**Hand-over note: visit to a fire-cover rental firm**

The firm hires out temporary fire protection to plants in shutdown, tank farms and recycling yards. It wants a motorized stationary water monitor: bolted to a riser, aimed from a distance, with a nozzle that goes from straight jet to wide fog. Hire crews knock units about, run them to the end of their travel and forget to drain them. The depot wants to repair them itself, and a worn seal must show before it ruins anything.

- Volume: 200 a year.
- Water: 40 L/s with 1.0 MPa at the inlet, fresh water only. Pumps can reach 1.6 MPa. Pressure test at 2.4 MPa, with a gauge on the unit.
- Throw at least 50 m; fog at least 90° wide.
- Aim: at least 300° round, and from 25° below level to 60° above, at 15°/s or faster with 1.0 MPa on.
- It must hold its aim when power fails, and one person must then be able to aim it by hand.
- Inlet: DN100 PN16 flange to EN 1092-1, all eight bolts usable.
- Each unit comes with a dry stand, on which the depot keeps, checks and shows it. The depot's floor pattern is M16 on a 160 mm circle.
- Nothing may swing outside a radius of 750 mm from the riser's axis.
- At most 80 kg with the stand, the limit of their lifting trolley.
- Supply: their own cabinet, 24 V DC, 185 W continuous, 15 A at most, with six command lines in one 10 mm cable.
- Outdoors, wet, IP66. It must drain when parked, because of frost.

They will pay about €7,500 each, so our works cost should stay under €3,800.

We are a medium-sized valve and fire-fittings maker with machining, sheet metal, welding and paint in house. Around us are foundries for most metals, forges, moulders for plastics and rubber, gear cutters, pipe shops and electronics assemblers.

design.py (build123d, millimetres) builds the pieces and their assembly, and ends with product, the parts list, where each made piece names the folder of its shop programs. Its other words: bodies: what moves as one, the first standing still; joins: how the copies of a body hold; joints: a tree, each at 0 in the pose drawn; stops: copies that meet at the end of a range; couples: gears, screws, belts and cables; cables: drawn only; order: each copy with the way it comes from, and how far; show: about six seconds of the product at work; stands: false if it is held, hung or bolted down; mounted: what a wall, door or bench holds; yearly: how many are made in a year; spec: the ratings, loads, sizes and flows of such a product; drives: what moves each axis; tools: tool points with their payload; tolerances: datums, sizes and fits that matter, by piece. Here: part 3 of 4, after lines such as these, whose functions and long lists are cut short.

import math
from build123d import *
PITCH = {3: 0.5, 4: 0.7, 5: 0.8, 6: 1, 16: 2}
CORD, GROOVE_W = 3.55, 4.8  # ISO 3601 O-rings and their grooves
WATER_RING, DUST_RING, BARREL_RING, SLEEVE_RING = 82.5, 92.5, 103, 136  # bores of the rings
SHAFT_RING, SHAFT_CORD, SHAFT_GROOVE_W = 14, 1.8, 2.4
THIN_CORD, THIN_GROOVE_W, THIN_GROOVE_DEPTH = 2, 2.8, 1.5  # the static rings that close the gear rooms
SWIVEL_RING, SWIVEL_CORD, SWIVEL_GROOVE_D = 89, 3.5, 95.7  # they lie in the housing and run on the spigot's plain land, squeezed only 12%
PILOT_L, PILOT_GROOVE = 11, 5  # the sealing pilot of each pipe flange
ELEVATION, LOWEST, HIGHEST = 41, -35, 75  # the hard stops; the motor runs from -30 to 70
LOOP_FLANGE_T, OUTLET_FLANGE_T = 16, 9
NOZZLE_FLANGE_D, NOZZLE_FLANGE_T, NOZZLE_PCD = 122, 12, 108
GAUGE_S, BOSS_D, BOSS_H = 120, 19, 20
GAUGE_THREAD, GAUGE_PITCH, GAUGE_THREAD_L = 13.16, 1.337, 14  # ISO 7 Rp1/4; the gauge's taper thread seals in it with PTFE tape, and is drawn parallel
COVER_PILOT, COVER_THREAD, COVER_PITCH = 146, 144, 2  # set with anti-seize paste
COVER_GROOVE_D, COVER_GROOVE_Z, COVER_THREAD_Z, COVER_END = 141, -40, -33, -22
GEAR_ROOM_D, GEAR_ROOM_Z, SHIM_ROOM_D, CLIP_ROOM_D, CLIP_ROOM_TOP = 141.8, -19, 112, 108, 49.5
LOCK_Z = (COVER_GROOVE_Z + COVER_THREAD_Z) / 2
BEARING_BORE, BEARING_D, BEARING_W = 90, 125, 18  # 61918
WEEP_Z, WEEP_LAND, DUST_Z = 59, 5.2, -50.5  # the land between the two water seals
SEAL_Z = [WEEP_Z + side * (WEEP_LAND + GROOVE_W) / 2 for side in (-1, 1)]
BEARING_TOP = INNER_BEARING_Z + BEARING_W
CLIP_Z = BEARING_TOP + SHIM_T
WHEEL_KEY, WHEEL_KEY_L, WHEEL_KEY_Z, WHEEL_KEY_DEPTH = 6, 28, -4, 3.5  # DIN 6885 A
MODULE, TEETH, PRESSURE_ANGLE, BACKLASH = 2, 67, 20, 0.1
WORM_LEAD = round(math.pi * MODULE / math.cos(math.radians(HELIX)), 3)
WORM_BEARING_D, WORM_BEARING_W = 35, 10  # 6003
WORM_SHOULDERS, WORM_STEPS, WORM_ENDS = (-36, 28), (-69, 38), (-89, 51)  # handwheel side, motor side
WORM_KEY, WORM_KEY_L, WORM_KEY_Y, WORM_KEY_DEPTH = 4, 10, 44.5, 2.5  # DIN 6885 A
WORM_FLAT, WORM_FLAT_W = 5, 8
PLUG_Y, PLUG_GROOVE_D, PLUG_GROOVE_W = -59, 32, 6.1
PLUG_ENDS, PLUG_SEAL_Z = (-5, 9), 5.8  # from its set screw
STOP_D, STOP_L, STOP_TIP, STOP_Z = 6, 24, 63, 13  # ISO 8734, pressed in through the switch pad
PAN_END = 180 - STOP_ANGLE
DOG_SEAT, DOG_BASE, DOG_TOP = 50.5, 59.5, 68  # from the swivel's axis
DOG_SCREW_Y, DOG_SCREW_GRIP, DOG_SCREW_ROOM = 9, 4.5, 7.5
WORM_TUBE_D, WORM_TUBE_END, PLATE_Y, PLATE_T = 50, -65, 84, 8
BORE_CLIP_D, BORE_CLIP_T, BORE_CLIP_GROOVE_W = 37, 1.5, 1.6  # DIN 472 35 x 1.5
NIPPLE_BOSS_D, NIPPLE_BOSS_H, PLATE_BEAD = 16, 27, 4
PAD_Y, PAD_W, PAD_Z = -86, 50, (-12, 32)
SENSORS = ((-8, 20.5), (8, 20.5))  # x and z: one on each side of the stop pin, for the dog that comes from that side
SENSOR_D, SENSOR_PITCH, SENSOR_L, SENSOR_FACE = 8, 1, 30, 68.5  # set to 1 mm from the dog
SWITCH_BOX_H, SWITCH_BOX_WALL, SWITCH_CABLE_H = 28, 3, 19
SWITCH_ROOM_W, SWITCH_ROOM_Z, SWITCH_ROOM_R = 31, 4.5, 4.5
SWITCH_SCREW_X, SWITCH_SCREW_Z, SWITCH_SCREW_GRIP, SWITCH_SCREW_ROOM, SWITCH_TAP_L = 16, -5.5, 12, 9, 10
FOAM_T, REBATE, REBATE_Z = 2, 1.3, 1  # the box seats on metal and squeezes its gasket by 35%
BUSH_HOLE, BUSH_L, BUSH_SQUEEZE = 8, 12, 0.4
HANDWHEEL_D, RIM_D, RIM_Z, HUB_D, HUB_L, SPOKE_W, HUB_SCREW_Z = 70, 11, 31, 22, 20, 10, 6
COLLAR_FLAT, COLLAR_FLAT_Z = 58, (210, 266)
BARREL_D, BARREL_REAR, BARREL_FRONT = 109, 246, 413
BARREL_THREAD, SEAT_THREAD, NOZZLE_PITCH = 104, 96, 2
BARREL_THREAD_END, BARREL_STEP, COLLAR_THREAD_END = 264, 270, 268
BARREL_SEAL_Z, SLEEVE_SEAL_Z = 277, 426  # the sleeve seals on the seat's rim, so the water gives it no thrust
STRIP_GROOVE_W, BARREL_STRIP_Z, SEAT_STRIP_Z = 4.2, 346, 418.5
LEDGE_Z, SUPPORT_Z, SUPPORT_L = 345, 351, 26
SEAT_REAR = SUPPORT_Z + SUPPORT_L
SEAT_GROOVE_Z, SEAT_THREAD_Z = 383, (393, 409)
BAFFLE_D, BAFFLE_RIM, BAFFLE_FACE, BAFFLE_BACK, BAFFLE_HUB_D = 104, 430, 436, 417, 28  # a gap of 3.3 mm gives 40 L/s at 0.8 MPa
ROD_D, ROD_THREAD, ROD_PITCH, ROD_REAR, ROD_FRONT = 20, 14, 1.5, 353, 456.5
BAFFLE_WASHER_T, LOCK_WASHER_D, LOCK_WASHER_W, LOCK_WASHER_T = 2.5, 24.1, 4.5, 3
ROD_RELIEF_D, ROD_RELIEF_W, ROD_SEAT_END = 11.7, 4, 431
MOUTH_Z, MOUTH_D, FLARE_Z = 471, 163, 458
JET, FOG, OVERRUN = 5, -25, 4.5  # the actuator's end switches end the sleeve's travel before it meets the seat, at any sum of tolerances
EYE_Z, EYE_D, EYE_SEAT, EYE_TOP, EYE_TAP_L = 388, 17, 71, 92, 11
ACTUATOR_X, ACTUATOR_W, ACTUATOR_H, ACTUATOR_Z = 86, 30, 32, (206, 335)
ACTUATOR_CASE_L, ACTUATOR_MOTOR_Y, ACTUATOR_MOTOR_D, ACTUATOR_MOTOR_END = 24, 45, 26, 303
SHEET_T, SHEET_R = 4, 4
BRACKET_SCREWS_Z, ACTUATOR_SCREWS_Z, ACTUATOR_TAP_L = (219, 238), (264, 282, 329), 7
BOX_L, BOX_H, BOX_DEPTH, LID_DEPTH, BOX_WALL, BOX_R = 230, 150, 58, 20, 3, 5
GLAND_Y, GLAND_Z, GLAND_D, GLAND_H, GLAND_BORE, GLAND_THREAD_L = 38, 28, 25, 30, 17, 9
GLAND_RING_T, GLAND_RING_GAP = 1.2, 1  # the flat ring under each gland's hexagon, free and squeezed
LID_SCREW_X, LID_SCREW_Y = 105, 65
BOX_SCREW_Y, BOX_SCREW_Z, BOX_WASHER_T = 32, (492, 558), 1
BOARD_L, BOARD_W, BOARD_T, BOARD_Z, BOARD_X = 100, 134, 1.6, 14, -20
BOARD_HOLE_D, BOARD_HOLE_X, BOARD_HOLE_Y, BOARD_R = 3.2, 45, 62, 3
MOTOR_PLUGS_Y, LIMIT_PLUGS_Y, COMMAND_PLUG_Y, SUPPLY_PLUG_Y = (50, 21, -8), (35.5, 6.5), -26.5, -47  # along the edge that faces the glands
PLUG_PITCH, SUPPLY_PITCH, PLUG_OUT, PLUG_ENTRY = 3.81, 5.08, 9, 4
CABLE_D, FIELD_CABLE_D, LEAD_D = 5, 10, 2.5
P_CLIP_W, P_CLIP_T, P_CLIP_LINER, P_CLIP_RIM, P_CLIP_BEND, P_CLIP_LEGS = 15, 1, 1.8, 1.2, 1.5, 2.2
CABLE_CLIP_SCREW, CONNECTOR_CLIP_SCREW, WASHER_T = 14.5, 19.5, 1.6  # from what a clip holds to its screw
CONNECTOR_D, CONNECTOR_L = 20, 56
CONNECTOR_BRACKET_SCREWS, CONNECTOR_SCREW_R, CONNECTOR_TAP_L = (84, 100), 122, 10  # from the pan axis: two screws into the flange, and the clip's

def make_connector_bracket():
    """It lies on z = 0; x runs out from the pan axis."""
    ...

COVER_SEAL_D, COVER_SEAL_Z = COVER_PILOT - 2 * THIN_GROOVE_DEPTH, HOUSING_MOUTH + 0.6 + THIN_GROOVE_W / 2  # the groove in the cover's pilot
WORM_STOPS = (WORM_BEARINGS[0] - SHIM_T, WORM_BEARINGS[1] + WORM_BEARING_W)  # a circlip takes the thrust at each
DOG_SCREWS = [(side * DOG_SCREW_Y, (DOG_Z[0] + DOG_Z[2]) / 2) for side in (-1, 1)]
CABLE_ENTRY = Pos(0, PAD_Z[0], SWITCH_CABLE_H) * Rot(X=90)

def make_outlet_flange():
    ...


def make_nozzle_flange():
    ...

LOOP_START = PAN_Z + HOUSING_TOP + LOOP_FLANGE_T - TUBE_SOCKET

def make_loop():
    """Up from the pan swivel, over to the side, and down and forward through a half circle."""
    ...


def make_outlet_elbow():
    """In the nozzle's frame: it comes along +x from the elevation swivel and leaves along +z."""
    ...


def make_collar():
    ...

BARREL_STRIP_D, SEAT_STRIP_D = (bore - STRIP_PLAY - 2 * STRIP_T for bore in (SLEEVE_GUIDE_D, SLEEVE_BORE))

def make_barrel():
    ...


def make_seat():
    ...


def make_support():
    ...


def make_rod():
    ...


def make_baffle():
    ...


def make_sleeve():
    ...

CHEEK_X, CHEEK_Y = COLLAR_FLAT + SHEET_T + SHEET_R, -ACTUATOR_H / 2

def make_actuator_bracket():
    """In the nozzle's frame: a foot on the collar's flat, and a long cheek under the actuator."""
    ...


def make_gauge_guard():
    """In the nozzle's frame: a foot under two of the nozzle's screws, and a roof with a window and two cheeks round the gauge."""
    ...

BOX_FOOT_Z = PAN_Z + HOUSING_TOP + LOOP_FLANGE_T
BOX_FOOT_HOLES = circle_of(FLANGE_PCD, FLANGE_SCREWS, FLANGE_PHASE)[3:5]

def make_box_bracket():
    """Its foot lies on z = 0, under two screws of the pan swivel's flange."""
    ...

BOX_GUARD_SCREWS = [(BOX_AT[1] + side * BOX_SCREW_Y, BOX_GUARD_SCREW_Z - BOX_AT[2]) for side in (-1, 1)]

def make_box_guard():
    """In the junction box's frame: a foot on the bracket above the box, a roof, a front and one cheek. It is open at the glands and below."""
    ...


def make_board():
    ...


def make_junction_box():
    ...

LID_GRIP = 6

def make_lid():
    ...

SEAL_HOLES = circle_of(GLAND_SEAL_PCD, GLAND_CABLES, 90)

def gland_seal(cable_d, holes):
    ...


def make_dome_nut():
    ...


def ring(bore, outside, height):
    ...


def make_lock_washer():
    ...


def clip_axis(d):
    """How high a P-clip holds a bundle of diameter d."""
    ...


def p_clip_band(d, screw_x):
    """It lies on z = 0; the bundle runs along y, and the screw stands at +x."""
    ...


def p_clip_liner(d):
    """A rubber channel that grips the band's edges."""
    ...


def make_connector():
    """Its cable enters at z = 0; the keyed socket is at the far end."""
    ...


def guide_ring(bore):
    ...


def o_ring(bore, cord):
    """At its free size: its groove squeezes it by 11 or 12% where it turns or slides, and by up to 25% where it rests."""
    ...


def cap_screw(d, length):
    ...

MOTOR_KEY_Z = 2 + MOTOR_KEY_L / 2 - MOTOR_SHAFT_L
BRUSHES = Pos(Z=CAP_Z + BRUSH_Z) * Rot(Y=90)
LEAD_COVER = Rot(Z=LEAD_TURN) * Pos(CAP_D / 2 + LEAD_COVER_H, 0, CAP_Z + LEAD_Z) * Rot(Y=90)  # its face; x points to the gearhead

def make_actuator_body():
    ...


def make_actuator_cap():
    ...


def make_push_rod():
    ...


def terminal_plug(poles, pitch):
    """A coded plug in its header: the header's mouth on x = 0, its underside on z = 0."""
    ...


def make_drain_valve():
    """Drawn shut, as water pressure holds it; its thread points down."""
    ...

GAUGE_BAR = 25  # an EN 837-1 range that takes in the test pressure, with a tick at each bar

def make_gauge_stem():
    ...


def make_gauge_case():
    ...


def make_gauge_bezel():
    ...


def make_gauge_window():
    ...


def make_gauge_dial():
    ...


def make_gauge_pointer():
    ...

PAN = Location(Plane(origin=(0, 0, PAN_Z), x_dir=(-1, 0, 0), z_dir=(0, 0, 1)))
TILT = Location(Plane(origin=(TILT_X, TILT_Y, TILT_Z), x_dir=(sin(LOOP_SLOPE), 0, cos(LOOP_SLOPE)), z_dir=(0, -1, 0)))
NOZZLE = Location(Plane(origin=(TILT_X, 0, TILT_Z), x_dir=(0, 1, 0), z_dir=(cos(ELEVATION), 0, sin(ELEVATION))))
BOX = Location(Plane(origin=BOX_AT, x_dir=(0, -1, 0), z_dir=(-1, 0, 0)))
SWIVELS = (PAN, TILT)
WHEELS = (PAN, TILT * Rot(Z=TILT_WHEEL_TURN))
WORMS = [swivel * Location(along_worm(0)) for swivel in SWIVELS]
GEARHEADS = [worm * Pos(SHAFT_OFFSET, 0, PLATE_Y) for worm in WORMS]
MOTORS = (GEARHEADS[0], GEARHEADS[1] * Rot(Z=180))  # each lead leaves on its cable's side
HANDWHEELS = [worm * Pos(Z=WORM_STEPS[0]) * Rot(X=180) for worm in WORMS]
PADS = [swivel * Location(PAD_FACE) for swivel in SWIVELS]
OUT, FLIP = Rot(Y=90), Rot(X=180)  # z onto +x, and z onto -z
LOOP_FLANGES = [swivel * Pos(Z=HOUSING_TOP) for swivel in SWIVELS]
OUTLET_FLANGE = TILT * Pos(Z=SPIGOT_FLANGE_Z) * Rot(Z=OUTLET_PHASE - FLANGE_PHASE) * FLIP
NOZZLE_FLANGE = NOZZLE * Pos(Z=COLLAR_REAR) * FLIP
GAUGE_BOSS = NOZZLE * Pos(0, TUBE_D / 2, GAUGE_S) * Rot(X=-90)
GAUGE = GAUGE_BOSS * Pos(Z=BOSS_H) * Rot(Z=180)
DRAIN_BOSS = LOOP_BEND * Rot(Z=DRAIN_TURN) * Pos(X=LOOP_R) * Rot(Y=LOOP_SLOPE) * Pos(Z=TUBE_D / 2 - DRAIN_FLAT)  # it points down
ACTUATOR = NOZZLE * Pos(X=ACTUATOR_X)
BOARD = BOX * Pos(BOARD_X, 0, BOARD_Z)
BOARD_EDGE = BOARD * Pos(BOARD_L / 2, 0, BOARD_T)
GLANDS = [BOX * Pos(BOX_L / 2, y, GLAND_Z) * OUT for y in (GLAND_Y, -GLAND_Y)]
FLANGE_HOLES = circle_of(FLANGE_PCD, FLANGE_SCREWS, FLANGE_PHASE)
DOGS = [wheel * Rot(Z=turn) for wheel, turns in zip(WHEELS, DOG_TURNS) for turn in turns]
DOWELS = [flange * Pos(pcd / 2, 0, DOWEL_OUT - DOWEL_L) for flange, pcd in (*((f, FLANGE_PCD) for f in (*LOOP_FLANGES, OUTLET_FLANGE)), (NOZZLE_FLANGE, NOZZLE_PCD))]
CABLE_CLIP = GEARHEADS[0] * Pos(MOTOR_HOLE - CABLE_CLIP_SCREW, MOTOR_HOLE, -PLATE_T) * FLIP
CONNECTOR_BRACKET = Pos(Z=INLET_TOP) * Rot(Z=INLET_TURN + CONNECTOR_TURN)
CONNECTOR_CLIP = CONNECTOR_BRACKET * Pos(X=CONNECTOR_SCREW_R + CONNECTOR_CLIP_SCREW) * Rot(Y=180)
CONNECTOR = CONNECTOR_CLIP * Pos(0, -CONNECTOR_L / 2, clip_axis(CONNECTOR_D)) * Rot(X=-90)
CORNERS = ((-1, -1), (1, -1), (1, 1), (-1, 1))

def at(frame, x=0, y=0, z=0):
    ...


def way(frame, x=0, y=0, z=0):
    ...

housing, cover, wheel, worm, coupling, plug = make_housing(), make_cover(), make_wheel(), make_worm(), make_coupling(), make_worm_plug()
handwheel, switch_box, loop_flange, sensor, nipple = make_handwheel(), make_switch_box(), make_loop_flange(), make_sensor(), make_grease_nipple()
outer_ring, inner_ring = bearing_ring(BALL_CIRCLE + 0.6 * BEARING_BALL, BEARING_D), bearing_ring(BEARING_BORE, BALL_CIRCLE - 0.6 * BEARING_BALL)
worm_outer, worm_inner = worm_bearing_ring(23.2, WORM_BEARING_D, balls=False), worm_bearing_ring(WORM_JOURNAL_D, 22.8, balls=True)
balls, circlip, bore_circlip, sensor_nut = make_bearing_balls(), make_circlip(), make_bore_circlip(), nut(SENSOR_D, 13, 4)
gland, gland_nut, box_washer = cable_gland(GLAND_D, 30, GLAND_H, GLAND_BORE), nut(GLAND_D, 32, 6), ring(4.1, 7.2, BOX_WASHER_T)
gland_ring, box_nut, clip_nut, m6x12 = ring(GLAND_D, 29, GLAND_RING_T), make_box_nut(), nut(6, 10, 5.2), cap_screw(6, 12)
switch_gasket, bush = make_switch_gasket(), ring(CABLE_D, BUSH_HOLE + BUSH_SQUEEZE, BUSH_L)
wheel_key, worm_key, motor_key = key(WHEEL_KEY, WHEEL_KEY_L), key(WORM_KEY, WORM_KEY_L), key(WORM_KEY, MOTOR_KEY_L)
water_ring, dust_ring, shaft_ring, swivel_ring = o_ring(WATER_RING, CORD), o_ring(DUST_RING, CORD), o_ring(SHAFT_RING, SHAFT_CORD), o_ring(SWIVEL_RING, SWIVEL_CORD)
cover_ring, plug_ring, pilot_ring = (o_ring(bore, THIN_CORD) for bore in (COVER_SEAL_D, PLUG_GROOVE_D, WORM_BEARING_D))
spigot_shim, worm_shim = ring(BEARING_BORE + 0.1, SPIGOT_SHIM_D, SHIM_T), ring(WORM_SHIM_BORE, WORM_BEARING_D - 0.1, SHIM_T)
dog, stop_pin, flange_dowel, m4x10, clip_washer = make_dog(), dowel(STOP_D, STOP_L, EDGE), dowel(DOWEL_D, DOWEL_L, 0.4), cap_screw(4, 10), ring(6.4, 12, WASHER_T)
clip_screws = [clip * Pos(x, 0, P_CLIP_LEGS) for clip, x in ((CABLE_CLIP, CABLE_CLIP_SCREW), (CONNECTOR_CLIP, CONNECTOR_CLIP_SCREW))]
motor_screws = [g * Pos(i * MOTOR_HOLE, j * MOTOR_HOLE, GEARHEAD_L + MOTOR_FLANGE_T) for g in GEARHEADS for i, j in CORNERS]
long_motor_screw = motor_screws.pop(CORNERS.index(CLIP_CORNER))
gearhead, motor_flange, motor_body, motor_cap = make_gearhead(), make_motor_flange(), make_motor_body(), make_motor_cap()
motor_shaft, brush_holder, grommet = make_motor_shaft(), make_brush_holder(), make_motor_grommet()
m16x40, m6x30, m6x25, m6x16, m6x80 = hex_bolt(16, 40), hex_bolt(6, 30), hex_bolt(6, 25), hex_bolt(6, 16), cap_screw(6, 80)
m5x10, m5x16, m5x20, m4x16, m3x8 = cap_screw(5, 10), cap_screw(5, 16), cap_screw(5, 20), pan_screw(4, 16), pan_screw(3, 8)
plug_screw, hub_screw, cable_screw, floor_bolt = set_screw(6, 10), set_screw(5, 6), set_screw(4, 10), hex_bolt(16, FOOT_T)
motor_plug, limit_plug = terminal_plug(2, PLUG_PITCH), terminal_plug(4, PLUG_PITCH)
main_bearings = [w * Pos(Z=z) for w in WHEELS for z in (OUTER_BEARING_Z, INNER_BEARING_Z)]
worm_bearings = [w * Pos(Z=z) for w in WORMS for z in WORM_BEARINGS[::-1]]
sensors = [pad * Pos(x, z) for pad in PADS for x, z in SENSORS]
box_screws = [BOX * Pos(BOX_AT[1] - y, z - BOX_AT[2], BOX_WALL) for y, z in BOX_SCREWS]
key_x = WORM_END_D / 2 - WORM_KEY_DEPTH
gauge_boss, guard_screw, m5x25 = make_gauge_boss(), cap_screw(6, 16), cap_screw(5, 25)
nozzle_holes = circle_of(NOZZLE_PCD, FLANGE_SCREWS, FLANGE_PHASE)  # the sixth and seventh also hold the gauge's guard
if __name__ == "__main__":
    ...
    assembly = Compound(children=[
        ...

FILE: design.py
        *[s * Pos(Z=COVER_SEAL_Z) * cover_ring for s in SWIVELS],  # Cover seal
        *[p * Pos(0, LOCK_Z, PAD_Y + COVER_GROOVE_D / 2 + 16) * m5x16 for p in PADS],  # Cover lock screw
        *[b * outer_ring for b in main_bearings],  # Swivel bearing outer ring
        *[b * inner_ring for b in main_bearings],  # Swivel bearing inner ring
        *[b * balls for b in main_bearings],  # Swivel bearing balls
        *[w * wheel for w in WHEELS],  # Worm wheel
        *[w * Pos(BEARING_BORE / 2 - WHEEL_KEY_DEPTH, 0, WHEEL_KEY_Z) * wheel_key for w in WHEELS],  # Wheel key
        *[w * Pos(Z=BEARING_TOP) * spigot_shim for w in WHEELS],  # Spigot shim
        *[w * Pos(Z=CLIP_Z) * circlip for w in WHEELS],  # Spigot circlip
        *[s * Pos(Z=z) * swivel_ring for s in SWIVELS for z in SEAL_Z],  # Swivel seal
        *[w * Pos(Z=DUST_Z) * dust_ring for w in WHEELS],  # Dust seal
        *[d * dog for d in DOGS],  # Limit dog
        *[d * Pos(DOG_SEAT + DOG_SCREW_GRIP, y, z) * OUT * m4x10 for d in DOGS for y, z in DOG_SCREWS],  # Limit bolt
        *[p * Pos(0, STOP_Z, PAD_Y + STOP_TIP) * stop_pin for p in PADS],  # Stop pin
        *[w * worm for w in WORMS],  # Worm
        *[b * worm_outer for b in worm_bearings],  # Worm bearing outer ring
        *[b * worm_inner for b in worm_bearings],  # Worm bearing inner ring
        *[w * Pos(Z=z) * bore_circlip for w in WORMS for z in (WORM_STOPS[1], WORM_STOPS[0] - BORE_CLIP_T)],  # Worm circlip
        *[w * Pos(Z=WORM_STOPS[0]) * worm_shim for w in WORMS],  # Worm shim
        *[w * Pos(Z=PLUG_Y) * plug for w in WORMS],  # Worm plug
        *[w * Pos(Z=PLUG_Y + PLUG_SEAL_Z) * plug_ring for w in WORMS],  # Plug seal
        *[w * Pos(Z=PLUG_Y) * shaft_ring for w in WORMS],  # Worm seal
        *[w * Pos(PLUG_GROOVE_D / 2 + 10, 0, PLUG_Y) * OUT * plug_screw for w in WORMS],  # Plug set screw
        *[w * Pos(key_x, 0, WORM_KEY_Y) * worm_key for w in WORMS],  # Worm key
        *[w * Pos(Z=WORM_STEPS[1]) * coupling for w in WORMS],  # Coupling
        *[h * handwheel for h in HANDWHEELS],  # Handwheel
        *[h * Pos(WORM_FLAT + 6, 0, HUB_SCREW_Z) * OUT * hub_screw for h in HANDWHEELS],  # Handwheel set screw
        *[w * Pos(X=NIPPLE_BOSS_H) * OUT * nipple for w in WORMS],  # Grease nipple
        *[w * Pos(Z=PLATE_Y - THIN_GROOVE_DEPTH / 2) * pilot_ring for w in WORMS],  # Gearhead seal
        *[g * gearhead for g in GEARHEADS],  # Gearhead
        *[w * Pos(Z=PLATE_Y) * motor_shaft for w in WORMS],  # Gear motor shaft
        *[w * Pos(key_x, 0, PLATE_Y + MOTOR_KEY_Z) * motor_key for w in WORMS],  # Motor key
        *[m * motor_flange for m in MOTORS],  # Motor flange
        *[m * motor_body for m in MOTORS],  # Motor body
        *[m * motor_cap for m in MOTORS],  # Motor end cap
        *[m * BRUSHES * brush_holder for m in MOTORS],  # Brush holder
        *[m * LEAD_COVER * grommet for m in MOTORS],  # Motor grommet
        *[place * m6x80 for place in motor_screws],  # Motor screw
        long_motor_screw * cap_screw(6, 90),  # Long motor screw-1
        CABLE_CLIP * p_clip_band(FIELD_CABLE_D, CABLE_CLIP_SCREW),  # Cable clip band-1
        CABLE_CLIP * p_clip_liner(FIELD_CABLE_D),  # Cable clip liner-1
        CONNECTOR_BRACKET * make_connector_bracket(),  # Connector bracket-1
        *[CONNECTOR_BRACKET * Pos(r, 0, SHEET_T) * m6x12 for r in CONNECTOR_BRACKET_SCREWS],  # Connector bracket screw
        CONNECTOR_CLIP * p_clip_band(CONNECTOR_D, CONNECTOR_CLIP_SCREW),  # Connector clip band-1
        CONNECTOR_CLIP * p_clip_liner(CONNECTOR_D),  # Connector clip liner-1
        CONNECTOR * make_connector(),  # Base connector-1
        *[place * clip_washer for place in clip_screws],  # Clip washer
        clip_screws[0] * Pos(Z=WASHER_T) * clip_nut,  # Clip nut-1
        CONNECTOR_BRACKET * Pos(CONNECTOR_SCREW_R, 0, SHEET_T) * clip_nut,  # Clip nut-2
        clip_screws[1] * Pos(Z=WASHER_T) * cap_screw(6, 16),  # Clip screw-1
        *[s * Pos(Z=PAD_Y + SENSOR_FACE) * sensor for s in sensors],  # Limit switch
        *[s * Rot(Z=30) * sensor_nut for s in sensors],  # Switch nut
        *[p * switch_box for p in PADS],  # Switch box
        *[p * Pos(Z=(REBATE - FOAM_T) / 2) * switch_gasket for p in PADS],  # Switch gasket
        *[p * CABLE_ENTRY * FLIP * bush for p in PADS],  # Cable bush
        *[p * Pos(0, SWITCH_SCREW_Z, SWITCH_CABLE_H - BUSH_HOLE / 2 + BUSH_SQUEEZE - 10) * FLIP * cable_screw for p in PADS],  # Cable set screw
        *[p * Pos(side * SWITCH_SCREW_X, SWITCH_SCREW_Z, SWITCH_SCREW_GRIP) * m5x20 for p in PADS for side in (-1, 1)],  # Switch box screw
        Pos(Z=LOOP_START) * make_loop(),  # Loop-1
        *[f * loop_flange for f in LOOP_FLANGES],  # Loop flange
        *[Pos(x, y, BOX_FOOT_Z + SHEET_T) * m6x30 for x, y in BOX_FOOT_HOLES],  # Long loop screw
        *[Pos(x, y, BOX_FOOT_Z) * m6x25 for x, y in FLANGE_HOLES if (x, y) not in BOX_FOOT_HOLES],  # Loop screw
        *[LOOP_FLANGES[1] * Pos(x, y, LOOP_FLANGE_T) * m6x25 for x, y in FLANGE_HOLES],  # Loop screw
        *[f * Pos(Z=-PILOT_GROOVE) * water_ring for f in (*LOOP_FLANGES, OUTLET_FLANGE, NOZZLE_FLANGE)],  # Flange seal
        *[place * flange_dowel for place in DOWELS],  # Flange dowel
        OUTLET_FLANGE * make_outlet_flange(),  # Outlet flange-1
        *[OUTLET_FLANGE * Pos(x, y, OUTLET_FLANGE_T) * m6x16 for x, y in FLANGE_HOLES],  # Outlet screw
        NOZZLE * make_outlet_elbow(),  # Outlet elbow-1
        NOZZLE_FLANGE * make_nozzle_flange(),  # Nozzle flange-1
        *[NOZZLE_FLANGE * Pos(x, y, NOZZLE_FLANGE_T) * m5x20 for x, y in nozzle_holes[:5] + nozzle_holes[7:]],  # Nozzle screw
        *[NOZZLE_FLANGE * Pos(x, y, NOZZLE_FLANGE_T + SHEET_T) * m5x25 for x, y in nozzle_holes[5:7]],  # Long nozzle screw
        NOZZLE * make_gauge_guard(),  # Gauge guard-1
        *[b * gauge_boss for b in (GAUGE_BOSS, DRAIN_BOSS)],  # Gauge boss
        DRAIN_BOSS * Pos(Z=BOSS_H) * make_drain_valve(),  # Drain valve-1
        GAUGE * make_gauge_stem(),  # Gauge stem-1
        GAUGE * make_gauge_case(),  # Gauge case-1
        GAUGE * make_gauge_bezel(),  # Gauge bezel-1
        GAUGE * make_gauge_window(),  # Gauge window-1
        GAUGE * make_gauge_dial(),  # Gauge dial-1
        GAUGE * make_gauge_pointer(),  # Gauge pointer-1
        NOZZLE * make_collar(),  # Nozzle collar-1
        NOZZLE * make_barrel(),  # Nozzle barrel-1
        NOZZLE * Pos(Z=BARREL_SEAL_Z) * o_ring(BARREL_RING, CORD),  # Barrel seal-1
        NOZZLE * Pos(Z=BARREL_STRIP_Z) * guide_ring(BARREL_STRIP_D),  # Barrel guide ring-1
        NOZZLE * Pos(Z=SUPPORT_Z) * make_support(),  # Vaned support-1
        NOZZLE * make_seat(),  # Nozzle seat-1
        NOZZLE * Pos(Z=SEAT_GROOVE_Z) * water_ring,  # Seat seal-1
        NOZZLE * Pos(Z=SLEEVE_SEAL_Z) * o_ring(SLEEVE_RING, CORD),  # Sleeve seal-1
        NOZZLE * Pos(Z=SEAT_STRIP_Z) * guide_ring(SEAT_STRIP_D),  # Seat guide ring-1
        NOZZLE * make_rod(),  # Baffle rod-1
        NOZZLE * make_baffle(),  # Baffle-1
        NOZZLE * Pos(Z=BAFFLE_FACE) * ring(15, 28, BAFFLE_WASHER_T),  # Baffle washer-1
        NOZZLE * Pos(Z=BAFFLE_FACE + BAFFLE_WASHER_T) * make_lock_washer(),  # Baffle lock washer-1
        NOZZLE * Pos(Z=BAFFLE_FACE + BAFFLE_WASHER_T + LOCK_WASHER_T) * make_dome_nut(),  # Baffle nut-1
        NOZZLE * make_sleeve(),  # Spray sleeve-1
        NOZZLE * make_actuator_bracket(),  # Actuator bracket-1
        *[NOZZLE * Pos(COLLAR_FLAT + SHEET_T, 0, z) * OUT * m5x10 for z in BRACKET_SCREWS_Z],  # Bracket screw, thread lock
        ACTUATOR * make_actuator_body(),  # Actuator body-1
        ACTUATOR * Pos(0, ACTUATOR_MOTOR_Y, ACTUATOR_MOTOR_END) * make_actuator_cap(),  # Actuator motor cap-1
        ACTUATOR * make_push_rod(),  # Actuator rod-1
        *[ACTUATOR * Pos(0, CHEEK_Y - SHEET_T, z) * Rot(X=90) * m5x10 for z in ACTUATOR_SCREWS_Z],  # Actuator screw, thread lock
        NOZZLE * Pos(EYE_TOP, 0, EYE_Z) * OUT * cap_screw(6, 30),  # Rod eye screw-1
        Pos(Z=BOX_FOOT_Z) * make_box_bracket(),  # Box bracket-1
        BOX * make_junction_box(),  # Junction box-1
        *[place * box_washer for place in box_screws],  # Box screw seal
        *[place * Pos(Z=BOX_WASHER_T) * m4x16 for place in box_screws],  # Box screw
        *[place * Pos(Z=-BOX_WALL - SHEET_T) * FLIP * box_nut for place in box_screws],  # Box nut
        BOX * Pos(Z=BOX_DEPTH + LID_DEPTH) * FLIP * make_lid(),  # Junction box lid-1
        *[BOX * Pos(i * LID_SCREW_X, j * LID_SCREW_Y, BOX_DEPTH + LID_GRIP) * m4x16 for i, j in CORNERS],  # Lid screw
        BOX * make_box_guard(),  # Box guard-1
        *[BOX * Pos(x, y, SHEET_T) * guard_screw for x, y in BOX_GUARD_SCREWS],  # Guard screw
        *[BOX * Pos(x, y, -SHEET_T) * FLIP * clip_nut for x, y in BOX_GUARD_SCREWS],  # Guard nut
        GLANDS[0] * gland,  # Cable gland-1
        GLANDS[0] * gland_seal(CABLE_D, SEAL_HOLES),  # Cable gland seal-1
        GLANDS[1] * gland,  # Field cable gland-1
        GLANDS[1] * gland_seal(FIELD_CABLE_D, [(0, 0)]),  # Field cable gland seal-1
        *[g * Pos(Z=(GLAND_RING_GAP - GLAND_RING_T) / 2) * gland_ring for g in GLANDS],  # Gland ring
        *[g * Pos(Z=-BOX_WALL) * FLIP * gland_nut for g in GLANDS],  # Gland locknut
        BOARD * make_board(),  # Relay board-1
        *[BOARD_EDGE * Pos(Y=y) * motor_plug for y in MOTOR_PLUGS_Y],  # Motor plug
        *[BOARD_EDGE * Pos(Y=y) * limit_plug for y in LIMIT_PLUGS_Y],  # Limit plug
        BOARD_EDGE * Pos(Y=COMMAND_PLUG_Y) * terminal_plug(6, PLUG_PITCH),  # Command plug-1
        BOARD_EDGE * Pos(Y=SUPPLY_PLUG_Y) * terminal_plug(2, SUPPLY_PITCH),  # Supply plug-1
        *[BOARD * Pos(i * BOARD_HOLE_X, j * BOARD_HOLE_Y, BOARD_T) * m3x8 for i, j in CORNERS],  # Board screw
    ])


# ================================================================ the product
STAINLESS, HARD_STAINLESS, ALUMINIUM, BRONZE, STEEL = "stainless steel 304", "stainless steel 420", "aluminium 6061-T6", "phosphor bronze", "mild steel S235"
RED, BLACK, POLISHED, BLASTED = "#d8261c paint", "#131316 anodised aluminium", "polished stainless steel", "#a9a29c stainless steel"
GEAR_MOTOR = "DC gear motor 24 V 60 W 1800 rpm, 90 mm frame, spur gearhead 9:1, 200 rpm 2.3 N m, with suppressor, sealed, IP66"
PUSH_ACTUATOR = "electric linear actuator 24 V 24 W, 1000 N, 5 mm/s, stroke 30, with end switches, IP66"
SWIVEL_BEARING = "deep groove ball bearing 61918, 90 x 125 x 18, stainless, 31 kN"
WORM_BEARING = "sealed deep groove ball bearing 6003-2RS, 17 x 35 x 10, stainless, 5 kN"
GUIDE_STRIP = "PTFE guide strip 4 x 1.55"
PRESSURE_GAUGE = f"pressure gauge 50 with chrome bezel, back entry R1/4, 0 to {GAUGE_BAR} bar"
CABLE_P_CLIP, CONNECTOR_P_CLIP = (f"P-clip {d} mm, band {P_CLIP_W} wide, rubber-lined stainless steel, M6" for d in (FIELD_CABLE_D, CONNECTOR_D))
BUNDLE_GLAND = "cable gland M25 x 1.5 with multi-hole seal for five 5 mm cables, nylon, IP68"
FIELD_GLAND = "cable gland M25 x 1.5 with single-hole seal for one cable of 9 to 17 mm, nylon, IP68"
ENCLOSURE = "junction box 230 x 150 x 78, polycarbonate, IP66, with lid seal and brass inserts"


def copies(name, *numbers):
    return [f"{name}-{n}" for n in numbers]


def thread(male, d, pitch, start, end):
    return {"male": male, "d": d, "pitch": pitch, "from": list(start), "to": list(end)}


def on_axis(male, d, pitch, z0, z1):
    return thread(male, d, pitch, (0, 0, z0), (0, 0, z1))


def made(folder, material, finish, **more):
    return {"folder": folder, "material": material, "finish": finish, **more}


def bought(name, material, finish, grams, **more):
    return {"bought": name, "material": material, "finish": finish, "grams": grams, **more}


def screw(name, finish="stainless steel", **more):
    return {"bought": name, "material": STAINLESS, "finish": finish, **more}


def seal(bore, cord):
    return {"bought": f"ORING {bore}x{cord}", "material": "rubber NBR", "finish": "black rubber"}


def fit(d, z, size, **more):
    """The tolerance of a diameter at z. A negative d names its skin on -x."""
    return {"at": [d / 2, 0, z], "size": size, **more}


def face(d, z, place):
    return {"at": [d / 2, 0, z], "place": place}


def put(names, frame=Location(), x=0, y=0, z=0, **more):
    """A step: the copies come from (x, y, z) in that frame."""
    travel = math.hypot(x, y, z)
    return {"put": names, "from": way(frame, x / travel, y / travel, z / travel), "travel": travel, **more}


def main_bearing(n):
    return [f"Swivel bearing {part}-{n}" for part in ("outer ring", "inner ring", "balls")]


def worm_bearing(n):
    return [f"Worm bearing {part} ring-{n}" for part in ("outer", "inner")]

def swivel_steps(n):
    """Builds swivel n on its spigot."""
    frame, wheel_at, worm_at, pad = SWIVELS[n - 1], WHEELS[n - 1], WORMS[n - 1], PADS[n - 1]
    one, pair = (lambda name: copies(name, n)), (lambda name: copies(name, 2 * n - 1, 2 * n))
    dogs, motor_screws = ((1,), (2, 3))[n - 1], (copies("Motor screw", 1, 2, 3) + ["Long motor screw-1"], copies("Motor screw", 4, 5, 6, 7))[n - 1]
    motor = [*one("Gearhead"), *one("Gear motor shaft"), *one("Motor flange"), *one("Motor body"), *one("Motor end cap"), *one("Brush holder"), *one("Motor grommet")]
    return [
        put(one("Dust seal"), frame, z=130),
        put(one("Swivel cover"), frame, z=130),
        put(one("Cover seal"), frame, z=130),
        put(main_bearing(2 * n - 1), frame, z=125),
        put(one("Wheel key"), wheel_at, x=50),
        put(one("Worm wheel"), frame, z=105),
        *(put(names, DOGS[k - 1], x=35) for k in dogs for names in (copies("Limit dog", k), copies("Limit bolt", 2 * k - 1, 2 * k))),
        put(main_bearing(2 * n), frame, z=55),
        put(one("Spigot shim"), frame, z=35),
        put(one("Spigot circlip"), frame, z=35),
        {"group": f"housing {n}", "steps": [{"put": one("Swivel housing")}, put(one("Stop pin"), pad, z=30), put(one("Flange dowel"), frame, z=15),
                                            *(put([name], frame, z=35) for name in pair("Swivel seal")),
                                            put(pair("Worm circlip")[:1], worm_at, z=70), put(worm_bearing(2 * n - 1), worm_at, z=-125)]},
        put([f"@housing {n}"], frame, z=125),
        put(one("Cover lock screw"), pad, z=25),
        {"group": f"worm {n}", "steps": [{"put": one("Worm")}, put(one("Worm key"), worm_at, x=20)]},
        {"put": [f"@worm {n}"], "path": [way(worm_at, z=-7 * WORM_LEAD), way(worm_at, z=-100)], "lead": WORM_LEAD, "at": at(worm_at)},
        put(worm_bearing(2 * n), worm_at, z=-55),
        put(one("Worm shim"), worm_at, z=-50),
        put(pair("Worm circlip")[1:], worm_at, z=-50),
        put(one("Worm seal"), worm_at, z=-35),
        {"group": f"plug {n}", "steps": [{"put": one("Worm plug")}, put(one("Plug seal"), worm_at, z=10)]},
        put([f"@plug {n}"], worm_at, z=-45),
        put([*one("Plug set screw"), *one("Grease nipple")], worm_at, x=60),
        put(one("Handwheel"), worm_at, z=-30),
        put(one("Handwheel set screw"), worm_at, x=60),
        put(one("Coupling"), worm_at, z=60),
        put(one("Gearhead seal"), worm_at, z=15),
        {"group": f"motor {n}", "steps": [{"put": motor}, put(one("Motor key"), worm_at, x=70)]},
        put([f"@motor {n}"], worm_at, z=45),
        put(motor_screws, worm_at, z=240),
        put(pair("Limit switch"), pad, z=35),
        put(pair("Switch nut"), pad, z=20),
        put(one("Switch gasket"), pad, z=20),
        {"group": f"switch box {n}", "steps": [{"put": one("Switch box")}, put(one("Cable bush"), pad, y=-15), put(one("Cable set screw"), pad, z=-20)]},
        put([f"@switch box {n}"], pad, z=20),
        put(pair("Switch box screw"), pad, z=45),
    ]


def flange_steps(screws, frame, under, lift):
    """A flange's screws: six come straight in, and the two under the bend come from either side."""
    holes = [Vector(hole) for hole in FLANGE_HOLES]
    steps = [put([name for k, name in enumerate(screws) if k + 1 not in under], frame, z=160)]
    for k, other in (under, under[::-1]):
        aside = (holes[k - 1] - holes[other - 1]).normalized() * 160
        steps.append({"put": [screws[k - 1]], "path": [way(frame, z=lift), way(frame, *aside)]})
    return steps


def rotor(n):
    names = ("Worm", "Worm seal", "Worm key", "Coupling", "Handwheel", "Handwheel set screw", "Gear motor shaft", "Motor key")
    return [f"{name}-{n}" for name in names] + copies("Worm bearing inner ring", 2 * n - 1, 2 * n)


def on_spigot(n):
    return ([f"{name}-{n}" for name in ("Worm wheel", "Wheel key", "Spigot shim", "Spigot circlip", "Dust seal")]
            + [f"{name}-{k}" for name in ("Swivel bearing inner ring", "Swivel bearing balls") for k in (2 * n - 1, 2 * n)])


PLUGS = copies("Motor plug", 1, 2, 3) + copies("Limit plug", 1, 2) + ["Command plug-1", "Supply plug-1"]
GAUGE_PARTS = [f"Gauge {part}-1" for part in ("stem", "case", "bezel", "window", "dial", "pointer")]
ON_LOOP = {"Swivel housing": 2, "Swivel cover": 2, "Cover lock screw": 2, "Swivel bearing outer ring": 4, "Worm bearing outer ring": 4, "Worm plug": 2, "Plug set screw": 2,
           "Grease nipple": 2, "Gearhead": 2, "Motor flange": 2, "Motor body": 2, "Motor end cap": 2, "Brush holder": 2, "Worm circlip": 4, "Motor screw": 7, "Limit switch": 4,
           "Swivel seal": 4, "Cover seal": 2, "Plug seal": 2, "Gearhead seal": 2, "Worm shim": 2, "Stop pin": 2, "Flange dowel": 2,
           "Long motor screw": 1, "Cable clip band": 1, "Cable clip liner": 1, "Clip washer": 1, "Clip nut": 1,
           "Switch gasket": 2, "Cable bush": 2, "Cable set screw": 2, "Long loop screw": 2, "Box screw seal": 4,
           "Switch nut": 4, "Switch box": 2, "Switch box screw": 4, "Loop": 1, "Loop flange": 2, "Loop screw": 14, "Flange seal": 2, "Box bracket": 1, "Junction box": 1,
           "Box screw": 4, "Junction box lid": 1, "Lid screw": 4, "Gland locknut": 2, "Relay board": 1, "Board screw": 4,
           "Cable gland": 1, "Cable gland seal": 1, "Field cable gland": 1, "Field cable gland seal": 1, "Gland ring": 2, "Box nut": 4, "Motor grommet": 2,
           "Motor plug": 3, "Limit plug": 2, "Command plug": 1, "Supply plug": 1,
           "Box guard": 1, "Guard screw": 2, "Guard nut": 2, "Drain valve": 1}
ON_NOZZLE = {"Outlet spigot": 1, "Outlet flange": 1, "Outlet screw": 8, "Outlet elbow": 1, "Nozzle flange": 1, "Nozzle screw": 6, "Long nozzle screw": 2, "Gauge guard": 1, "Gauge boss": 1, "Nozzle collar": 1,
             "Nozzle barrel": 1, "Barrel seal": 1, "Vaned support": 1, "Nozzle seat": 1, "Seat seal": 1, "Baffle rod": 1, "Baffle": 1, "Baffle washer": 1, "Baffle nut": 1,
             "Baffle lock washer": 1, "Sleeve seal": 1, "Barrel guide ring": 1, "Seat guide ring": 1,
             "Actuator bracket": 1, "Bracket screw, thread lock": 2, "Actuator body": 1, "Actuator motor cap": 1, "Actuator screw, thread lock": 3}


def all_of(counts):
    return [f"{name}-{k + 1}" for name, count in counts.items() for k in range(count)]


def port(frame, x=0, y=0, z=0, heading=(0, 0, 1), body="loop"):
    return [body, at(frame, x, y, z), way(frame, *Vector(heading).normalized())]


def cable(d, *points):
    """A point is a port, or a body and a place where the cable runs on between its neighbours."""
    places = [Vector(point[1]) for point in points]
    through = []
    for k, point in enumerate(points):
        if len(point) == 2:
            heading = (places[k] - places[k - 1]).normalized() + (places[k + 1] - places[k]).normalized()
            point = port(Pos(places[k]), heading=heading, body=point[0])
        through.append(point)
    return {"d": d, "finish": "black rubber", "through": through}


def along(*places, body="loop"):
    return [(body, place) for place in places]


def from_plug(y, gland, hole):
    """From a plug on the board's edge, out through one hole of a gland's seal."""
    return [port(BOARD_EDGE, PLUG_OUT, y, PLUG_ENTRY, (1, 0, 0)), port(gland, *hole, -12), port(gland, *hole, GLAND_H + 1)]


DRIP_BEND = GLANDS[0] * Rot(Z=-50) * Pos(25, 0, GLAND_H + 26) * OUT * Rot(Z=50)  # the bundle turns down behind the loop


def bundled(y, k):
    return [*from_plug(y, GLANDS[0], SEAL_HOLES[k]), port(DRIP_BEND, *SEAL_HOLES[k])]


def into_motor(motor):
    cover, bend = motor * LEAD_COVER, 3 * CABLE_D + 1
    return [port(cover, bend, 0, bend + 1, (-1, 0, 0)), port(cover, heading=(0, 0, -1))]


def into_switch_box(pad):
    return [port(pad, 0, y, SWITCH_CABLE_H, (0, 1, 0)) for y in (PAD_Z[0] - 2, SWITCH_ROOM_Z)]


CABLES = [
    cable(CABLE_D, *bundled(MOTOR_PLUGS_Y[0], 0), *along((-74, -184, 505), (-70, -170, 455), (-88, -184, 418), (-122, -226, 408)), *into_motor(MOTORS[0])),
    cable(CABLE_D, *bundled(LIMIT_PLUGS_Y[0], 1), *along((-72, -172, 515), (-38, -135, 465), (25, -92, 428), (68, -50, 408), (88, 12, 385), (76, 56, 345), (48, 85, 316), (18, 101, 311)),
          *into_switch_box(PADS[0])),
    cable(CABLE_D, *bundled(MOTOR_PLUGS_Y[1], 4), *along((-68, -178, 520), (-30, -148, 506), (12, -120, 512), (46, -108, 546), (55, -110, 590), (42, -114, 630)), *into_motor(MOTORS[1])),
    cable(CABLE_D, *bundled(LIMIT_PLUGS_Y[1], 2), *along((-80, -176, 512), (-42, -146, 468), (15, -116, 438), (58, -98, 424), (84, -68, 400), (104, -42, 355), (145, -40, 322), (195, -66, 332), (220, -102, 356)),
          *into_switch_box(PADS[1])),
    # the nozzle's cable is unclipped: a loop 120 mm longer than its span hangs below the gland, and pays out the 100 mm that the nozzle takes as it dips
    cable(CABLE_D, *bundled(MOTOR_PLUGS_Y[2], 3), *along((-72, -172, 508), (-56, -184, 470), (-36, -184, 416), (-4, -168, 398), (20, -140, 424), (32, -108, 466), (64, -72, 478)),
          *along(at(NOZZLE, -30, 66, 40), at(NOZZLE, 22, 58, 100), at(NOZZLE, 62, 52, 152), body="nozzle"), port(ACTUATOR, 0, ACTUATOR_MOTOR_Y, ACTUATOR_Z[0], body="nozzle")),
    # each switch's lead is spliced to the four-core cable inside the box; the crimps are left off
    *(cable(LEAD_D, port(pad, x, z, SENSOR_L + SENSOR_FACE + PAD_Y), port(pad, math.copysign(LEAD_D / 2, x), SWITCH_ROOM_Z, SWITCH_CABLE_H, (0, -1, 0))) for pad in PADS for x, z in SENSORS),
    # the field cable's two supply cores and six command cores part inside the box
    *(cable(CABLE_D, port(BOARD_EDGE, PLUG_OUT, y, PLUG_ENTRY, (1, 0, 0)), port(GLANDS[1], 0, side * CABLE_D / 2, -12)) for y, side in ((COMMAND_PLUG_Y, 1), (SUPPLY_PLUG_Y, -1))),
    # it is clipped under the pan motor's plate, the lowest thing that turns; from there a bight of 630 mm reaches the base's connector; going round the inlet at the farther stop takes about 500
    cable(FIELD_CABLE_D, port(GLANDS[1], z=-12), port(GLANDS[1], z=GLAND_H + 1), port(Pos(-122, -194, 458), heading=(0, 0, -1)), port(Pos(-124, -160, 425), heading=(0, 1, 0)),
          port(Pos(-124, -100, 425), heading=(0, 1, 0)), port(CABLE_CLIP, 0, 68, clip_axis(FIELD_CABLE_D), (0, -1, 0)), port(CABLE_CLIP, 0, -P_CLIP_W, clip_axis(FIELD_CABLE_D), (0, -1, 0)),
          *along((-146, -48, 262), (-196, 22, 240)), *along((-224, 120, 218), (-200, 216, 208), (-122, 252, 210), (-64, 194, 222), body="base"), port(CONNECTOR, z=-25, body="base"), port(CONNECTOR, body="base")),
]

product = {
    "name": "Motorized fixed fire water monitor",
    "yearly": 200,
    "pieces": {
        "Stand foot": made("stand_foot", STEEL, RED),
        "Stand tube": made("stand_tube", STEEL, RED),
        "Stand top": made("stand_top", STEEL, RED),
        "Gasket": made("gasket", "rubber EPDM", "black rubber"),
        "Inlet flange": made("inlet_flange", STAINLESS, POLISHED),
        "Inlet spigot": made("inlet_spigot", STAINLESS, POLISHED),
        "Outlet spigot": made("outlet_spigot", STAINLESS, POLISHED),
        "Swivel housing": made("housing", STAINLESS, BLASTED, threads=[
            on_axis(False, COVER_THREAD, COVER_PITCH, COVER_THREAD_Z, GEAR_ROOM_Z),
            *(thread(False, SENSOR_D, SENSOR_PITCH, (x, PAD_Y, z), (x, -GEAR_ROOM_D / 2, z)) for x, z in SENSORS)]),
        "Swivel cover": made("cover", STAINLESS, BLASTED, threads=[on_axis(True, COVER_THREAD, COVER_PITCH, COVER_THREAD_Z, COVER_END)]),
        "Worm wheel": made("wheel", BRONZE, "bronze"),
        "Worm": made("worm", HARD_STAINLESS, "stainless steel"),
        "Limit dog": made("dog", HARD_STAINLESS, "stainless steel"),
        "Coupling": made("coupling", STAINLESS, "stainless steel"),
        "Worm plug": made("worm_plug", BRONZE, "#4a3a2a bronze"),
        "Handwheel": made("handwheel", STAINLESS, POLISHED),
        "Switch box": made("switch_box", ALUMINIUM, BLACK),
        "Switch gasket": made("switch_gasket", "foam", "black rubber"),  # closed-cell EPDM
        "Loop": made("loop", STAINLESS, POLISHED),
        "Loop flange": made("loop_flange", STAINLESS, POLISHED),
        "Outlet flange": made("outlet_flange", STAINLESS, POLISHED),
        "Outlet elbow": made("outlet_elbow", STAINLESS, POLISHED),
        "Nozzle flange": made("nozzle_flange", STAINLESS, POLISHED),
        "Gauge boss": made("gauge_boss", STAINLESS, POLISHED),
        "Nozzle collar": made("collar", ALUMINIUM, BLACK, threads=[on_axis(False, BARREL_THREAD, NOZZLE_PITCH, BARREL_REAR + 4, COLLAR_THREAD_END - 1.5)]),
        "Nozzle barrel": made("barrel", ALUMINIUM, "#e0701a anodised aluminium", threads=[on_axis(True, BARREL_THREAD, NOZZLE_PITCH, BARREL_REAR, BARREL_THREAD_END),
                                                                                         on_axis(False, SEAT_THREAD, NOZZLE_PITCH, SEAT_THREAD_Z[0], BARREL_FRONT)]),
        "Vaned support": made("support", ALUMINIUM, "anodised aluminium", threads=[on_axis(False, ROD_THREAD, ROD_PITCH, 0, SUPPORT_L)]),
        "Nozzle seat": made("seat", ALUMINIUM, "anodised aluminium", threads=[on_axis(True, SEAT_THREAD, NOZZLE_PITCH, *SEAT_THREAD_Z)]),
        "Baffle rod": made("rod", STAINLESS, "stainless steel", threads=[on_axis(True, ROD_THREAD, ROD_PITCH, ROD_REAR, SEAT_REAR - ROD_RELIEF_W),
                                                                        on_axis(True, ROD_THREAD, ROD_PITCH, ROD_SEAT_END + ROD_RELIEF_W, ROD_FRONT)]),
        "Baffle": made("baffle", ALUMINIUM, "#b8202c anodised aluminium"),
        "Spray sleeve": made("sleeve", ALUMINIUM, BLACK),
        "Actuator bracket": made("actuator_bracket", STAINLESS, "black paint"),
        "Connector bracket": made("connector_bracket", STAINLESS, "stainless steel"),
        "Box bracket": made("box_bracket", STAINLESS, "stainless steel"),
        "Gauge guard": made("gauge_guard", STAINLESS, "stainless steel"),
        "Box guard": made("box_guard", STAINLESS, "stainless steel"),
        "Relay board": made("relay_board", "FR4", "green"),
        "Gearhead": bought(GEAR_MOTOR, "aluminium", "#38363a paint", 950),
        "Gear motor shaft": bought(GEAR_MOTOR, "steel C45", "bright steel", 50),
        "Motor flange": bought(GEAR_MOTOR, "aluminium", "#b9b6ad paint", 150),
        "Motor body": bought(GEAR_MOTOR, STEEL, "#2c2b30 paint", 1750),
        "Motor end cap": bought(GEAR_MOTOR, "aluminium", "#b9b6ad paint", 200),
        "Brush holder": bought(GEAR_MOTOR, "bakelite", "black plastic", 30),
        "Motor grommet": bought(GEAR_MOTOR, "rubber EPDM", "black rubber", 0.2),
        "Actuator body": bought(PUSH_ACTUATOR, "aluminium", BLACK, 480, threads=[thread(False, 5, PITCH[5], (0, CHEEK_Y, z), (0, CHEEK_Y + ACTUATOR_TAP_L, z)) for z in ACTUATOR_SCREWS_Z]),
        "Actuator motor cap": bought(PUSH_ACTUATOR, "aluminium", "aluminium", 6),
        "Actuator rod": bought(PUSH_ACTUATOR, STAINLESS, "stainless steel", 90),
        "Swivel bearing outer ring": bought(SWIVEL_BEARING, HARD_STAINLESS, "ground steel", 260),
        "Swivel bearing inner ring": bought(SWIVEL_BEARING, HARD_STAINLESS, "ground steel", 200),
        "Swivel bearing balls": bought(SWIVEL_BEARING, HARD_STAINLESS, "bright steel", 110),
        "Worm bearing outer ring": bought(WORM_BEARING, HARD_STAINLESS, "ground steel", 22),
        "Worm bearing inner ring": bought(WORM_BEARING, HARD_STAINLESS, "ground steel", 17),
        "Wheel key": bought("parallel key DIN6885 A 6 x 6 x 28, stainless", STAINLESS, "bright steel", 7.5),
        "Worm key": bought("parallel key DIN6885 A 4 x 4 x 10, stainless", STAINLESS, "bright steel", 1.2),
        "Motor key": bought("parallel key DIN6885 A 4 x 4 x 20, stainless", STAINLESS, "bright steel", 2.4),
        "Spigot circlip": bought("shaft circlip DIN 471 90 x 3, groove 86.5 x 3.15", "stainless spring steel 301", "stainless steel", 45, flexible=True),
        "Worm circlip": bought("stainless retaining ring for a bore of 35, 1.5 thick, to DIN 472", "stainless spring steel 301", "stainless steel", 3.3, flexible=True),
        "Spigot shim": bought("shim ring 90 x 110 x 1, stainless, DIN 988", STAINLESS, "stainless steel", 24.7),
        "Worm shim": bought("shim ring 25 x 35 x 1, stainless, DIN 988", STAINLESS, "stainless steel", 3.7),
        "Stop pin": bought("hardened dowel pin 6 m6 x 24, stainless C1, ISO 8734", HARD_STAINLESS, "ground steel", 5.3),
        "Flange dowel": screw("ISO2338 4x10"),
        "Swivel seal": seal(SWIVEL_RING, SWIVEL_CORD),
        "Cover seal": seal(COVER_SEAL_D, THIN_CORD),
        "Plug seal": seal(PLUG_GROOVE_D, THIN_CORD),
        "Gearhead seal": seal(WORM_BEARING_D, THIN_CORD),
        "Flange seal": seal(WATER_RING, CORD),
        "Seat seal": seal(WATER_RING, CORD),
        "Dust seal": seal(DUST_RING, CORD),
        "Barrel seal": seal(BARREL_RING, CORD),
        "Sleeve seal": seal(SLEEVE_RING, CORD),
        "Barrel guide ring": bought(GUIDE_STRIP + ", 336 long", "PTFE", "#5a4636 plastic", 4.5, flexible=True),
        "Seat guide ring": bought(GUIDE_STRIP + ", 438 long", "PTFE", "#5a4636 plastic", 6, flexible=True),
        "Box screw seal": bought("bonded seal M4, 4.1 x 7.2 x 1, stainless and nitrile", STAINLESS, "stainless steel", 0.2),
        "Worm seal": seal(SHAFT_RING, SHAFT_CORD),
        "Grease nipple": bought("brass cone-head grease nipple M6", "brass", "brass", 3.3, threads=[on_axis(True, 6, 1, -5.5, 0)]),
        "Limit switch": bought("inductive proximity limit switch M8 x 1 x 30, 2 mm, NPN NC, 24 V 200 mA, IP67", STAINLESS, "stainless steel", 12,
                               threads=[on_axis(True, SENSOR_D, SENSOR_PITCH, 0, SENSOR_L)]),
        "Switch nut": screw("ISO4035 M8x1"),
        "Gauge stem": bought(PRESSURE_GAUGE, "brass", "chrome", 32, threads=[on_axis(True, GAUGE_THREAD, GAUGE_PITCH, 0, -11)]),
        "Gauge case": bought(PRESSURE_GAUGE, STEEL, "black paint", 50),
        "Gauge bezel": bought(PRESSURE_GAUGE, STAINLESS, "chrome", 9),
        "Gauge window": bought(PRESSURE_GAUGE, "PC", "clear", 3),
        "Gauge dial": bought(PRESSURE_GAUGE, "aluminium", "white paint", 2.4),
        "Gauge pointer": bought(PRESSURE_GAUGE, "aluminium", "black paint", 0.2),
        "Drain valve": bought("automatic drain valve R1/4, brass, 4 mm passage, opens by spring below 0.2 bar, rated 25 bar", "brass", "brass", 33,
                              threads=[on_axis(True, GAUGE_THREAD, GAUGE_PITCH, 0, -11)]),
        "Junction box": bought(ENCLOSURE, "PC", "#b4b4b6 plastic", 320, threads=[
            *(thread(False, 4, PITCH[4], (i * LID_SCREW_X, j * LID_SCREW_Y, BOX_DEPTH), (i * LID_SCREW_X, j * LID_SCREW_Y, BOX_DEPTH - 13)) for i, j in CORNERS),
            *(thread(False, 3, PITCH[3], (BOARD_X + i * BOARD_HOLE_X, j * BOARD_HOLE_Y, BOARD_Z), (BOARD_X + i * BOARD_HOLE_X, j * BOARD_HOLE_Y, BOARD_Z - 8)) for i, j in CORNERS)]),
        "Junction box lid": bought("junction box lid 230 x 150 x 20, polycarbonate, IP66, with poured seal", "PC", "#b4b4b6 plastic", 180),
        "Cable gland": bought(BUNDLE_GLAND, "PA6", "#e4e0d8 plastic", 16, threads=[on_axis(True, GLAND_D, 1.5, 0, -GLAND_THREAD_L)]),
        "Cable gland seal": bought(BUNDLE_GLAND, "rubber EPDM", "black rubber", 4),
        "Field cable gland": bought(FIELD_GLAND, "PA6", "#e4e0d8 plastic", 16, threads=[on_axis(True, GLAND_D, 1.5, 0, -GLAND_THREAD_L)]),
        "Field cable gland seal": bought(FIELD_GLAND, "rubber EPDM", "black rubber", 4),
        "Gland ring": bought("flat sealing ring for an M25 gland, 25 x 29 x 1.2", "rubber EPDM", "black rubber", 0.25),
        "Cable bush": bought("rubber cable bush for a 5 mm cable in an 8 mm hole, 12 long", "rubber EPDM", "black rubber", 0.5),
        "Gland locknut": bought("locknut M25 x 1.5, nylon", "PA6", "#e4e0d8 plastic", 2.8, threads=[on_axis(False, GLAND_D, 1.5, 0, 6)]),
        "Motor plug": bought("coded plug terminal with header, 2 poles, 3.81 mm, 8 A", "PA6", "green plastic", 2),
        "Limit plug": bought("coded plug terminal with header, 4 poles, 3.81 mm, 8 A", "PA6", "green plastic", 4),
        "Command plug": bought("coded plug terminal with header, 6 poles, 3.81 mm, 8 A", "PA6", "green plastic", 6),
        "Supply plug": bought("coded plug terminal with header, 2 poles, 5.08 mm, 16 A", "PA6", "green plastic", 4),
        "Base connector": bought("keyed in-line circular connector 20 mm, 2 poles of 20 A and 6 of 5 A, IP68", "PA6", "black plastic", 28),
        "Cable clip band": bought(CABLE_P_CLIP, STAINLESS, "stainless steel", 9.3),
        "Cable clip liner": bought(CABLE_P_CLIP, "rubber EPDM", "black rubber", 1.5, flexible=True),
        "Connector clip band": bought(CONNECTOR_P_CLIP, STAINLESS, "stainless steel", 13),
        "Connector clip liner": bought(CONNECTOR_P_CLIP, "rubber EPDM", "black rubber", 2.5, flexible=True),
        "Clip washer": screw("ISO7089 M6"),
        "Clip nut": screw("ISO4032 M6"),
        "Clip screw": screw("ISO4762 M6x16"),
        "Connector bracket screw": screw("ISO4762 M6x12"),
        "Baffle washer": screw("ISO7089 M14"),
        "Baffle lock washer": bought("spring lock washer M14, DIN 127 B, 14.2 x 24.1 x 3, stainless", "stainless spring steel 301", "stainless steel", 6.2),
        "Baffle nut": bought("dome nut DIN 1587 M14 x 1.5, stainless, thread lock", STAINLESS, "stainless steel", 40, threads=[on_axis(False, ROD_THREAD, ROD_PITCH, 0, 16)]),
        "Floor bolt": bought("hexagon-head concrete anchor bolt M16", STEEL, "blackened steel", 60, hosted=True),  # it goes 100 mm into the floor, and is drawn down to the floor's face
        "Long inlet bolt": {"bought": "ISO4017 M16x80", "finish": "#2a2626 zinc flake"},
        "Inlet bolt": {"bought": "ISO4017 M16x40", "finish": "#2a2626 zinc flake"},
        "Loop screw": screw("ISO4017 M6x25"),
        "Long loop screw": screw("ISO4017 M6x30"),
        "Outlet screw": screw("ISO4017 M6x16"),
        "Motor screw": screw("ISO4762 M6x80"),
        "Long motor screw": screw("ISO4762 M6x90"),
        "Rod eye screw": screw("ISO4762 M6x30"),
        "Nozzle screw": screw("ISO4762 M5x20"),
        "Long nozzle screw": screw("ISO4762 M5x25"),
        "Guard screw": screw("ISO4762 M6x16"),
        "Guard nut": screw("ISO4032 M6"),
        "Switch box screw": screw("ISO4762 M5x20"),
        "Cover lock screw": screw("ISO4762 M5x16", "blackened steel"),
        "Limit bolt": screw("ISO4762 M4x10"),
        "Bracket screw, thread lock": screw("ISO4762 M5x10"),
        "Actuator screw, thread lock": screw("ISO4762 M5x10"),
        "Box screw": screw("ISO7045 M4x16"),
        "Box nut": screw("ISO10511 M4"),
        "Plug set screw": screw("ISO4026 M6x10", "blackened steel"),
        "Cable set screw": screw("ISO4026 M4x10"),
        "Handwheel set screw": screw("ISO4026 M5x6"),
        "Lid screw": screw("ISO7045 M4x16"),
        "Board screw": screw("ISO7045 M3x8"),
    },
    "bodies": {
        "base": ["Stand foot-1"],
        "loop": all_of(ON_LOOP) + ["Gauge boss-2"],
        "pan worm": rotor(1),
        "elevation worm": rotor(2),
        "nozzle": all_of(ON_NOZZLE) + on_spigot(2) + GAUGE_PARTS + copies("Limit dog", 2, 3) + copies("Limit bolt", 3, 4, 5, 6) + copies("Flange seal", 3, 4) + copies("Flange dowel", 3, 4),
        "sleeve": ["Spray sleeve-1", "Actuator rod-1", "Rod eye screw-1"],
    },
    "joins": [
        # TIG fillets all round; a jig holds the pipes' flanges by pilot and dowel hole, and their beads are polished out
        ["Stand tube-1", "Stand foot-1", "weld"], ["Stand tube-1", "Stand top-1", "weld"], ["Inlet spigot-1", "Inlet flange-1", "weld"],
        ["Loop-1", "Loop flange-1", "weld"], ["Loop-1", "Loop flange-2", "weld"], ["Loop-1", "Gauge boss-2", "weld"],
        ["Outlet elbow-1", "Outlet flange-1", "weld"], ["Outlet elbow-1", "Nozzle flange-1", "weld"], ["Outlet elbow-1", "Gauge boss-1", "weld"],
        ["Swivel bearing inner ring-1", "Inlet spigot-1", "press"], ["Swivel bearing inner ring-3", "Outlet spigot-1", "press"],
        ["Swivel bearing inner ring-2", "Inlet spigot-1", "glue"], ["Swivel bearing inner ring-4", "Outlet spigot-1", "glue"],  # the retaining compound keeps them from creeping
        *([f"Stop pin-{n}", f"Swivel housing-{n}", "press"] for n in (1, 2)),
        *([f"Flange dowel-{k + 1}", name, "press"] for k, name in enumerate(("Swivel housing-1", "Swivel housing-2", "Outlet spigot-1", "Nozzle collar-1"))),
        ["Base connector-1", "Connector clip liner-1", "clamp"],
        *([name, "Relay board-1", "solder"] for name in PLUGS),
        *([f"Cable bush-{n}", f"Switch box-{n}", "press"] for n in (1, 2)),
        ["Gauge bezel-1", "Gauge case-1", "crimp"], ["Gauge dial-1", "Gauge case-1", "glue"], ["Gauge pointer-1", "Gauge dial-1", "press"],
    ],
    "joints": [
        # the handwheels reach the stops of pan and elevation; the limit switches cut the motors 5 degrees short of them
        {"name": "pan", "type": "hinge", "on": "base", "moves": "loop", "at": at(PAN), "axis": [0, 0, 1], "range": [-PAN_END, PAN_END]},
        {"name": "elevation", "type": "hinge", "on": "loop", "moves": "nozzle", "at": at(TILT), "axis": [0, -1, 0], "range": [LOWEST - ELEVATION, HIGHEST - ELEVATION]},
        {"name": "spray", "type": "slide", "on": "nozzle", "moves": "sleeve", "at": at(NOZZLE, z=EYE_Z), "axis": way(NOZZLE, z=1), "range": [FOG, JET]},
        {"name": "pan worm", "type": "hinge", "on": "loop", "moves": "pan worm", "at": at(WORMS[0]), "axis": way(WORMS[0], z=1)},
        {"name": "elevation worm", "type": "hinge", "on": "loop", "moves": "elevation worm", "at": at(WORMS[1]), "axis": way(WORMS[1], z=1)},
    ],
    "stops": [
        *({"joint": "pan", "at": end, "between": ["Stop pin-1", "Limit dog-1"]} for end in (-PAN_END, PAN_END)),
        *({"joint": "elevation", "at": end - ELEVATION, "between": [f"Limit dog-{k}", "Stop pin-2"]} for end, k in ((HIGHEST, 2), (LOWEST, 3))),
        *({"joint": "spray", "at": end, "between": ["Actuator rod-1", "Actuator body-1"]} for end in (JET, FOG)),
    ],
    "couples": [
        {"follows": "pan worm", "drive": "pan", "ratio": TEETH, "between": ["Worm-1", "Worm wheel-1"]},
        {"follows": "elevation worm", "drive": "elevation", "ratio": -TEETH, "between": ["Worm-2", "Worm wheel-2"]},
    ],
    # 2.3 N m at the gearhead, times 67, times 0.42 for the worm; the bridges limit the peak to twice the current; 200 rpm over 67 is 18 degrees a second.
    # At 1.0 MPa, elevation needs about 55 N m with its seals. The sleeve needs 750 N: 470 where its flare turns the water, the rest for its seal and guides.
    "drives": [
        {"joint": "pan", "by": ["Gearhead-1", "Gear motor shaft-1"], "rated": 65, "peak": 130, "speed": 18},
        {"joint": "elevation", "by": ["Gearhead-2", "Gear motor shaft-2"], "rated": 65, "peak": 130, "speed": 18},
        {"joint": "spray", "by": ["Actuator body-1", "Actuator rod-1"], "rated": 1000, "peak": 1200, "speed": 5},
    ],
    "tools": [{"on": "Spray sleeve-1", "at": at(NOZZLE, z=MOUTH_Z), "payload_kg": 2}],  # the water in outlet and nozzle, taken as hanging at the mouth
    # Supply: one rail, 24 V 15 A, from the field control box, whose latching stop cuts it; by the base connector and field cable to J1, fuse F1 and reverse guard Q7.
    # Pan motor, 3.3 A: bridge U1, limited to 6.5 A, fuse F3 of 4 A, J3, pan motor cable. Elevation motor, alike: U2, F4, J4, elevation motor cable.
    # Spray actuator, 1 A, with its own end switches: bridge U3, limited to 1.2 A, J5, nozzle cable. All three at their limits take 14.2 A.
    # Pan limit switches: J6, which lets the commands through Q1 and Q2. Elevation limit switches: J7, Q3 and Q4.
    # A bridge brakes its motor for half a second and then lets it go, so the handwheels are free at rest and without power.
    # The six commands come by the field cable to J2.
    "cables": CABLES,
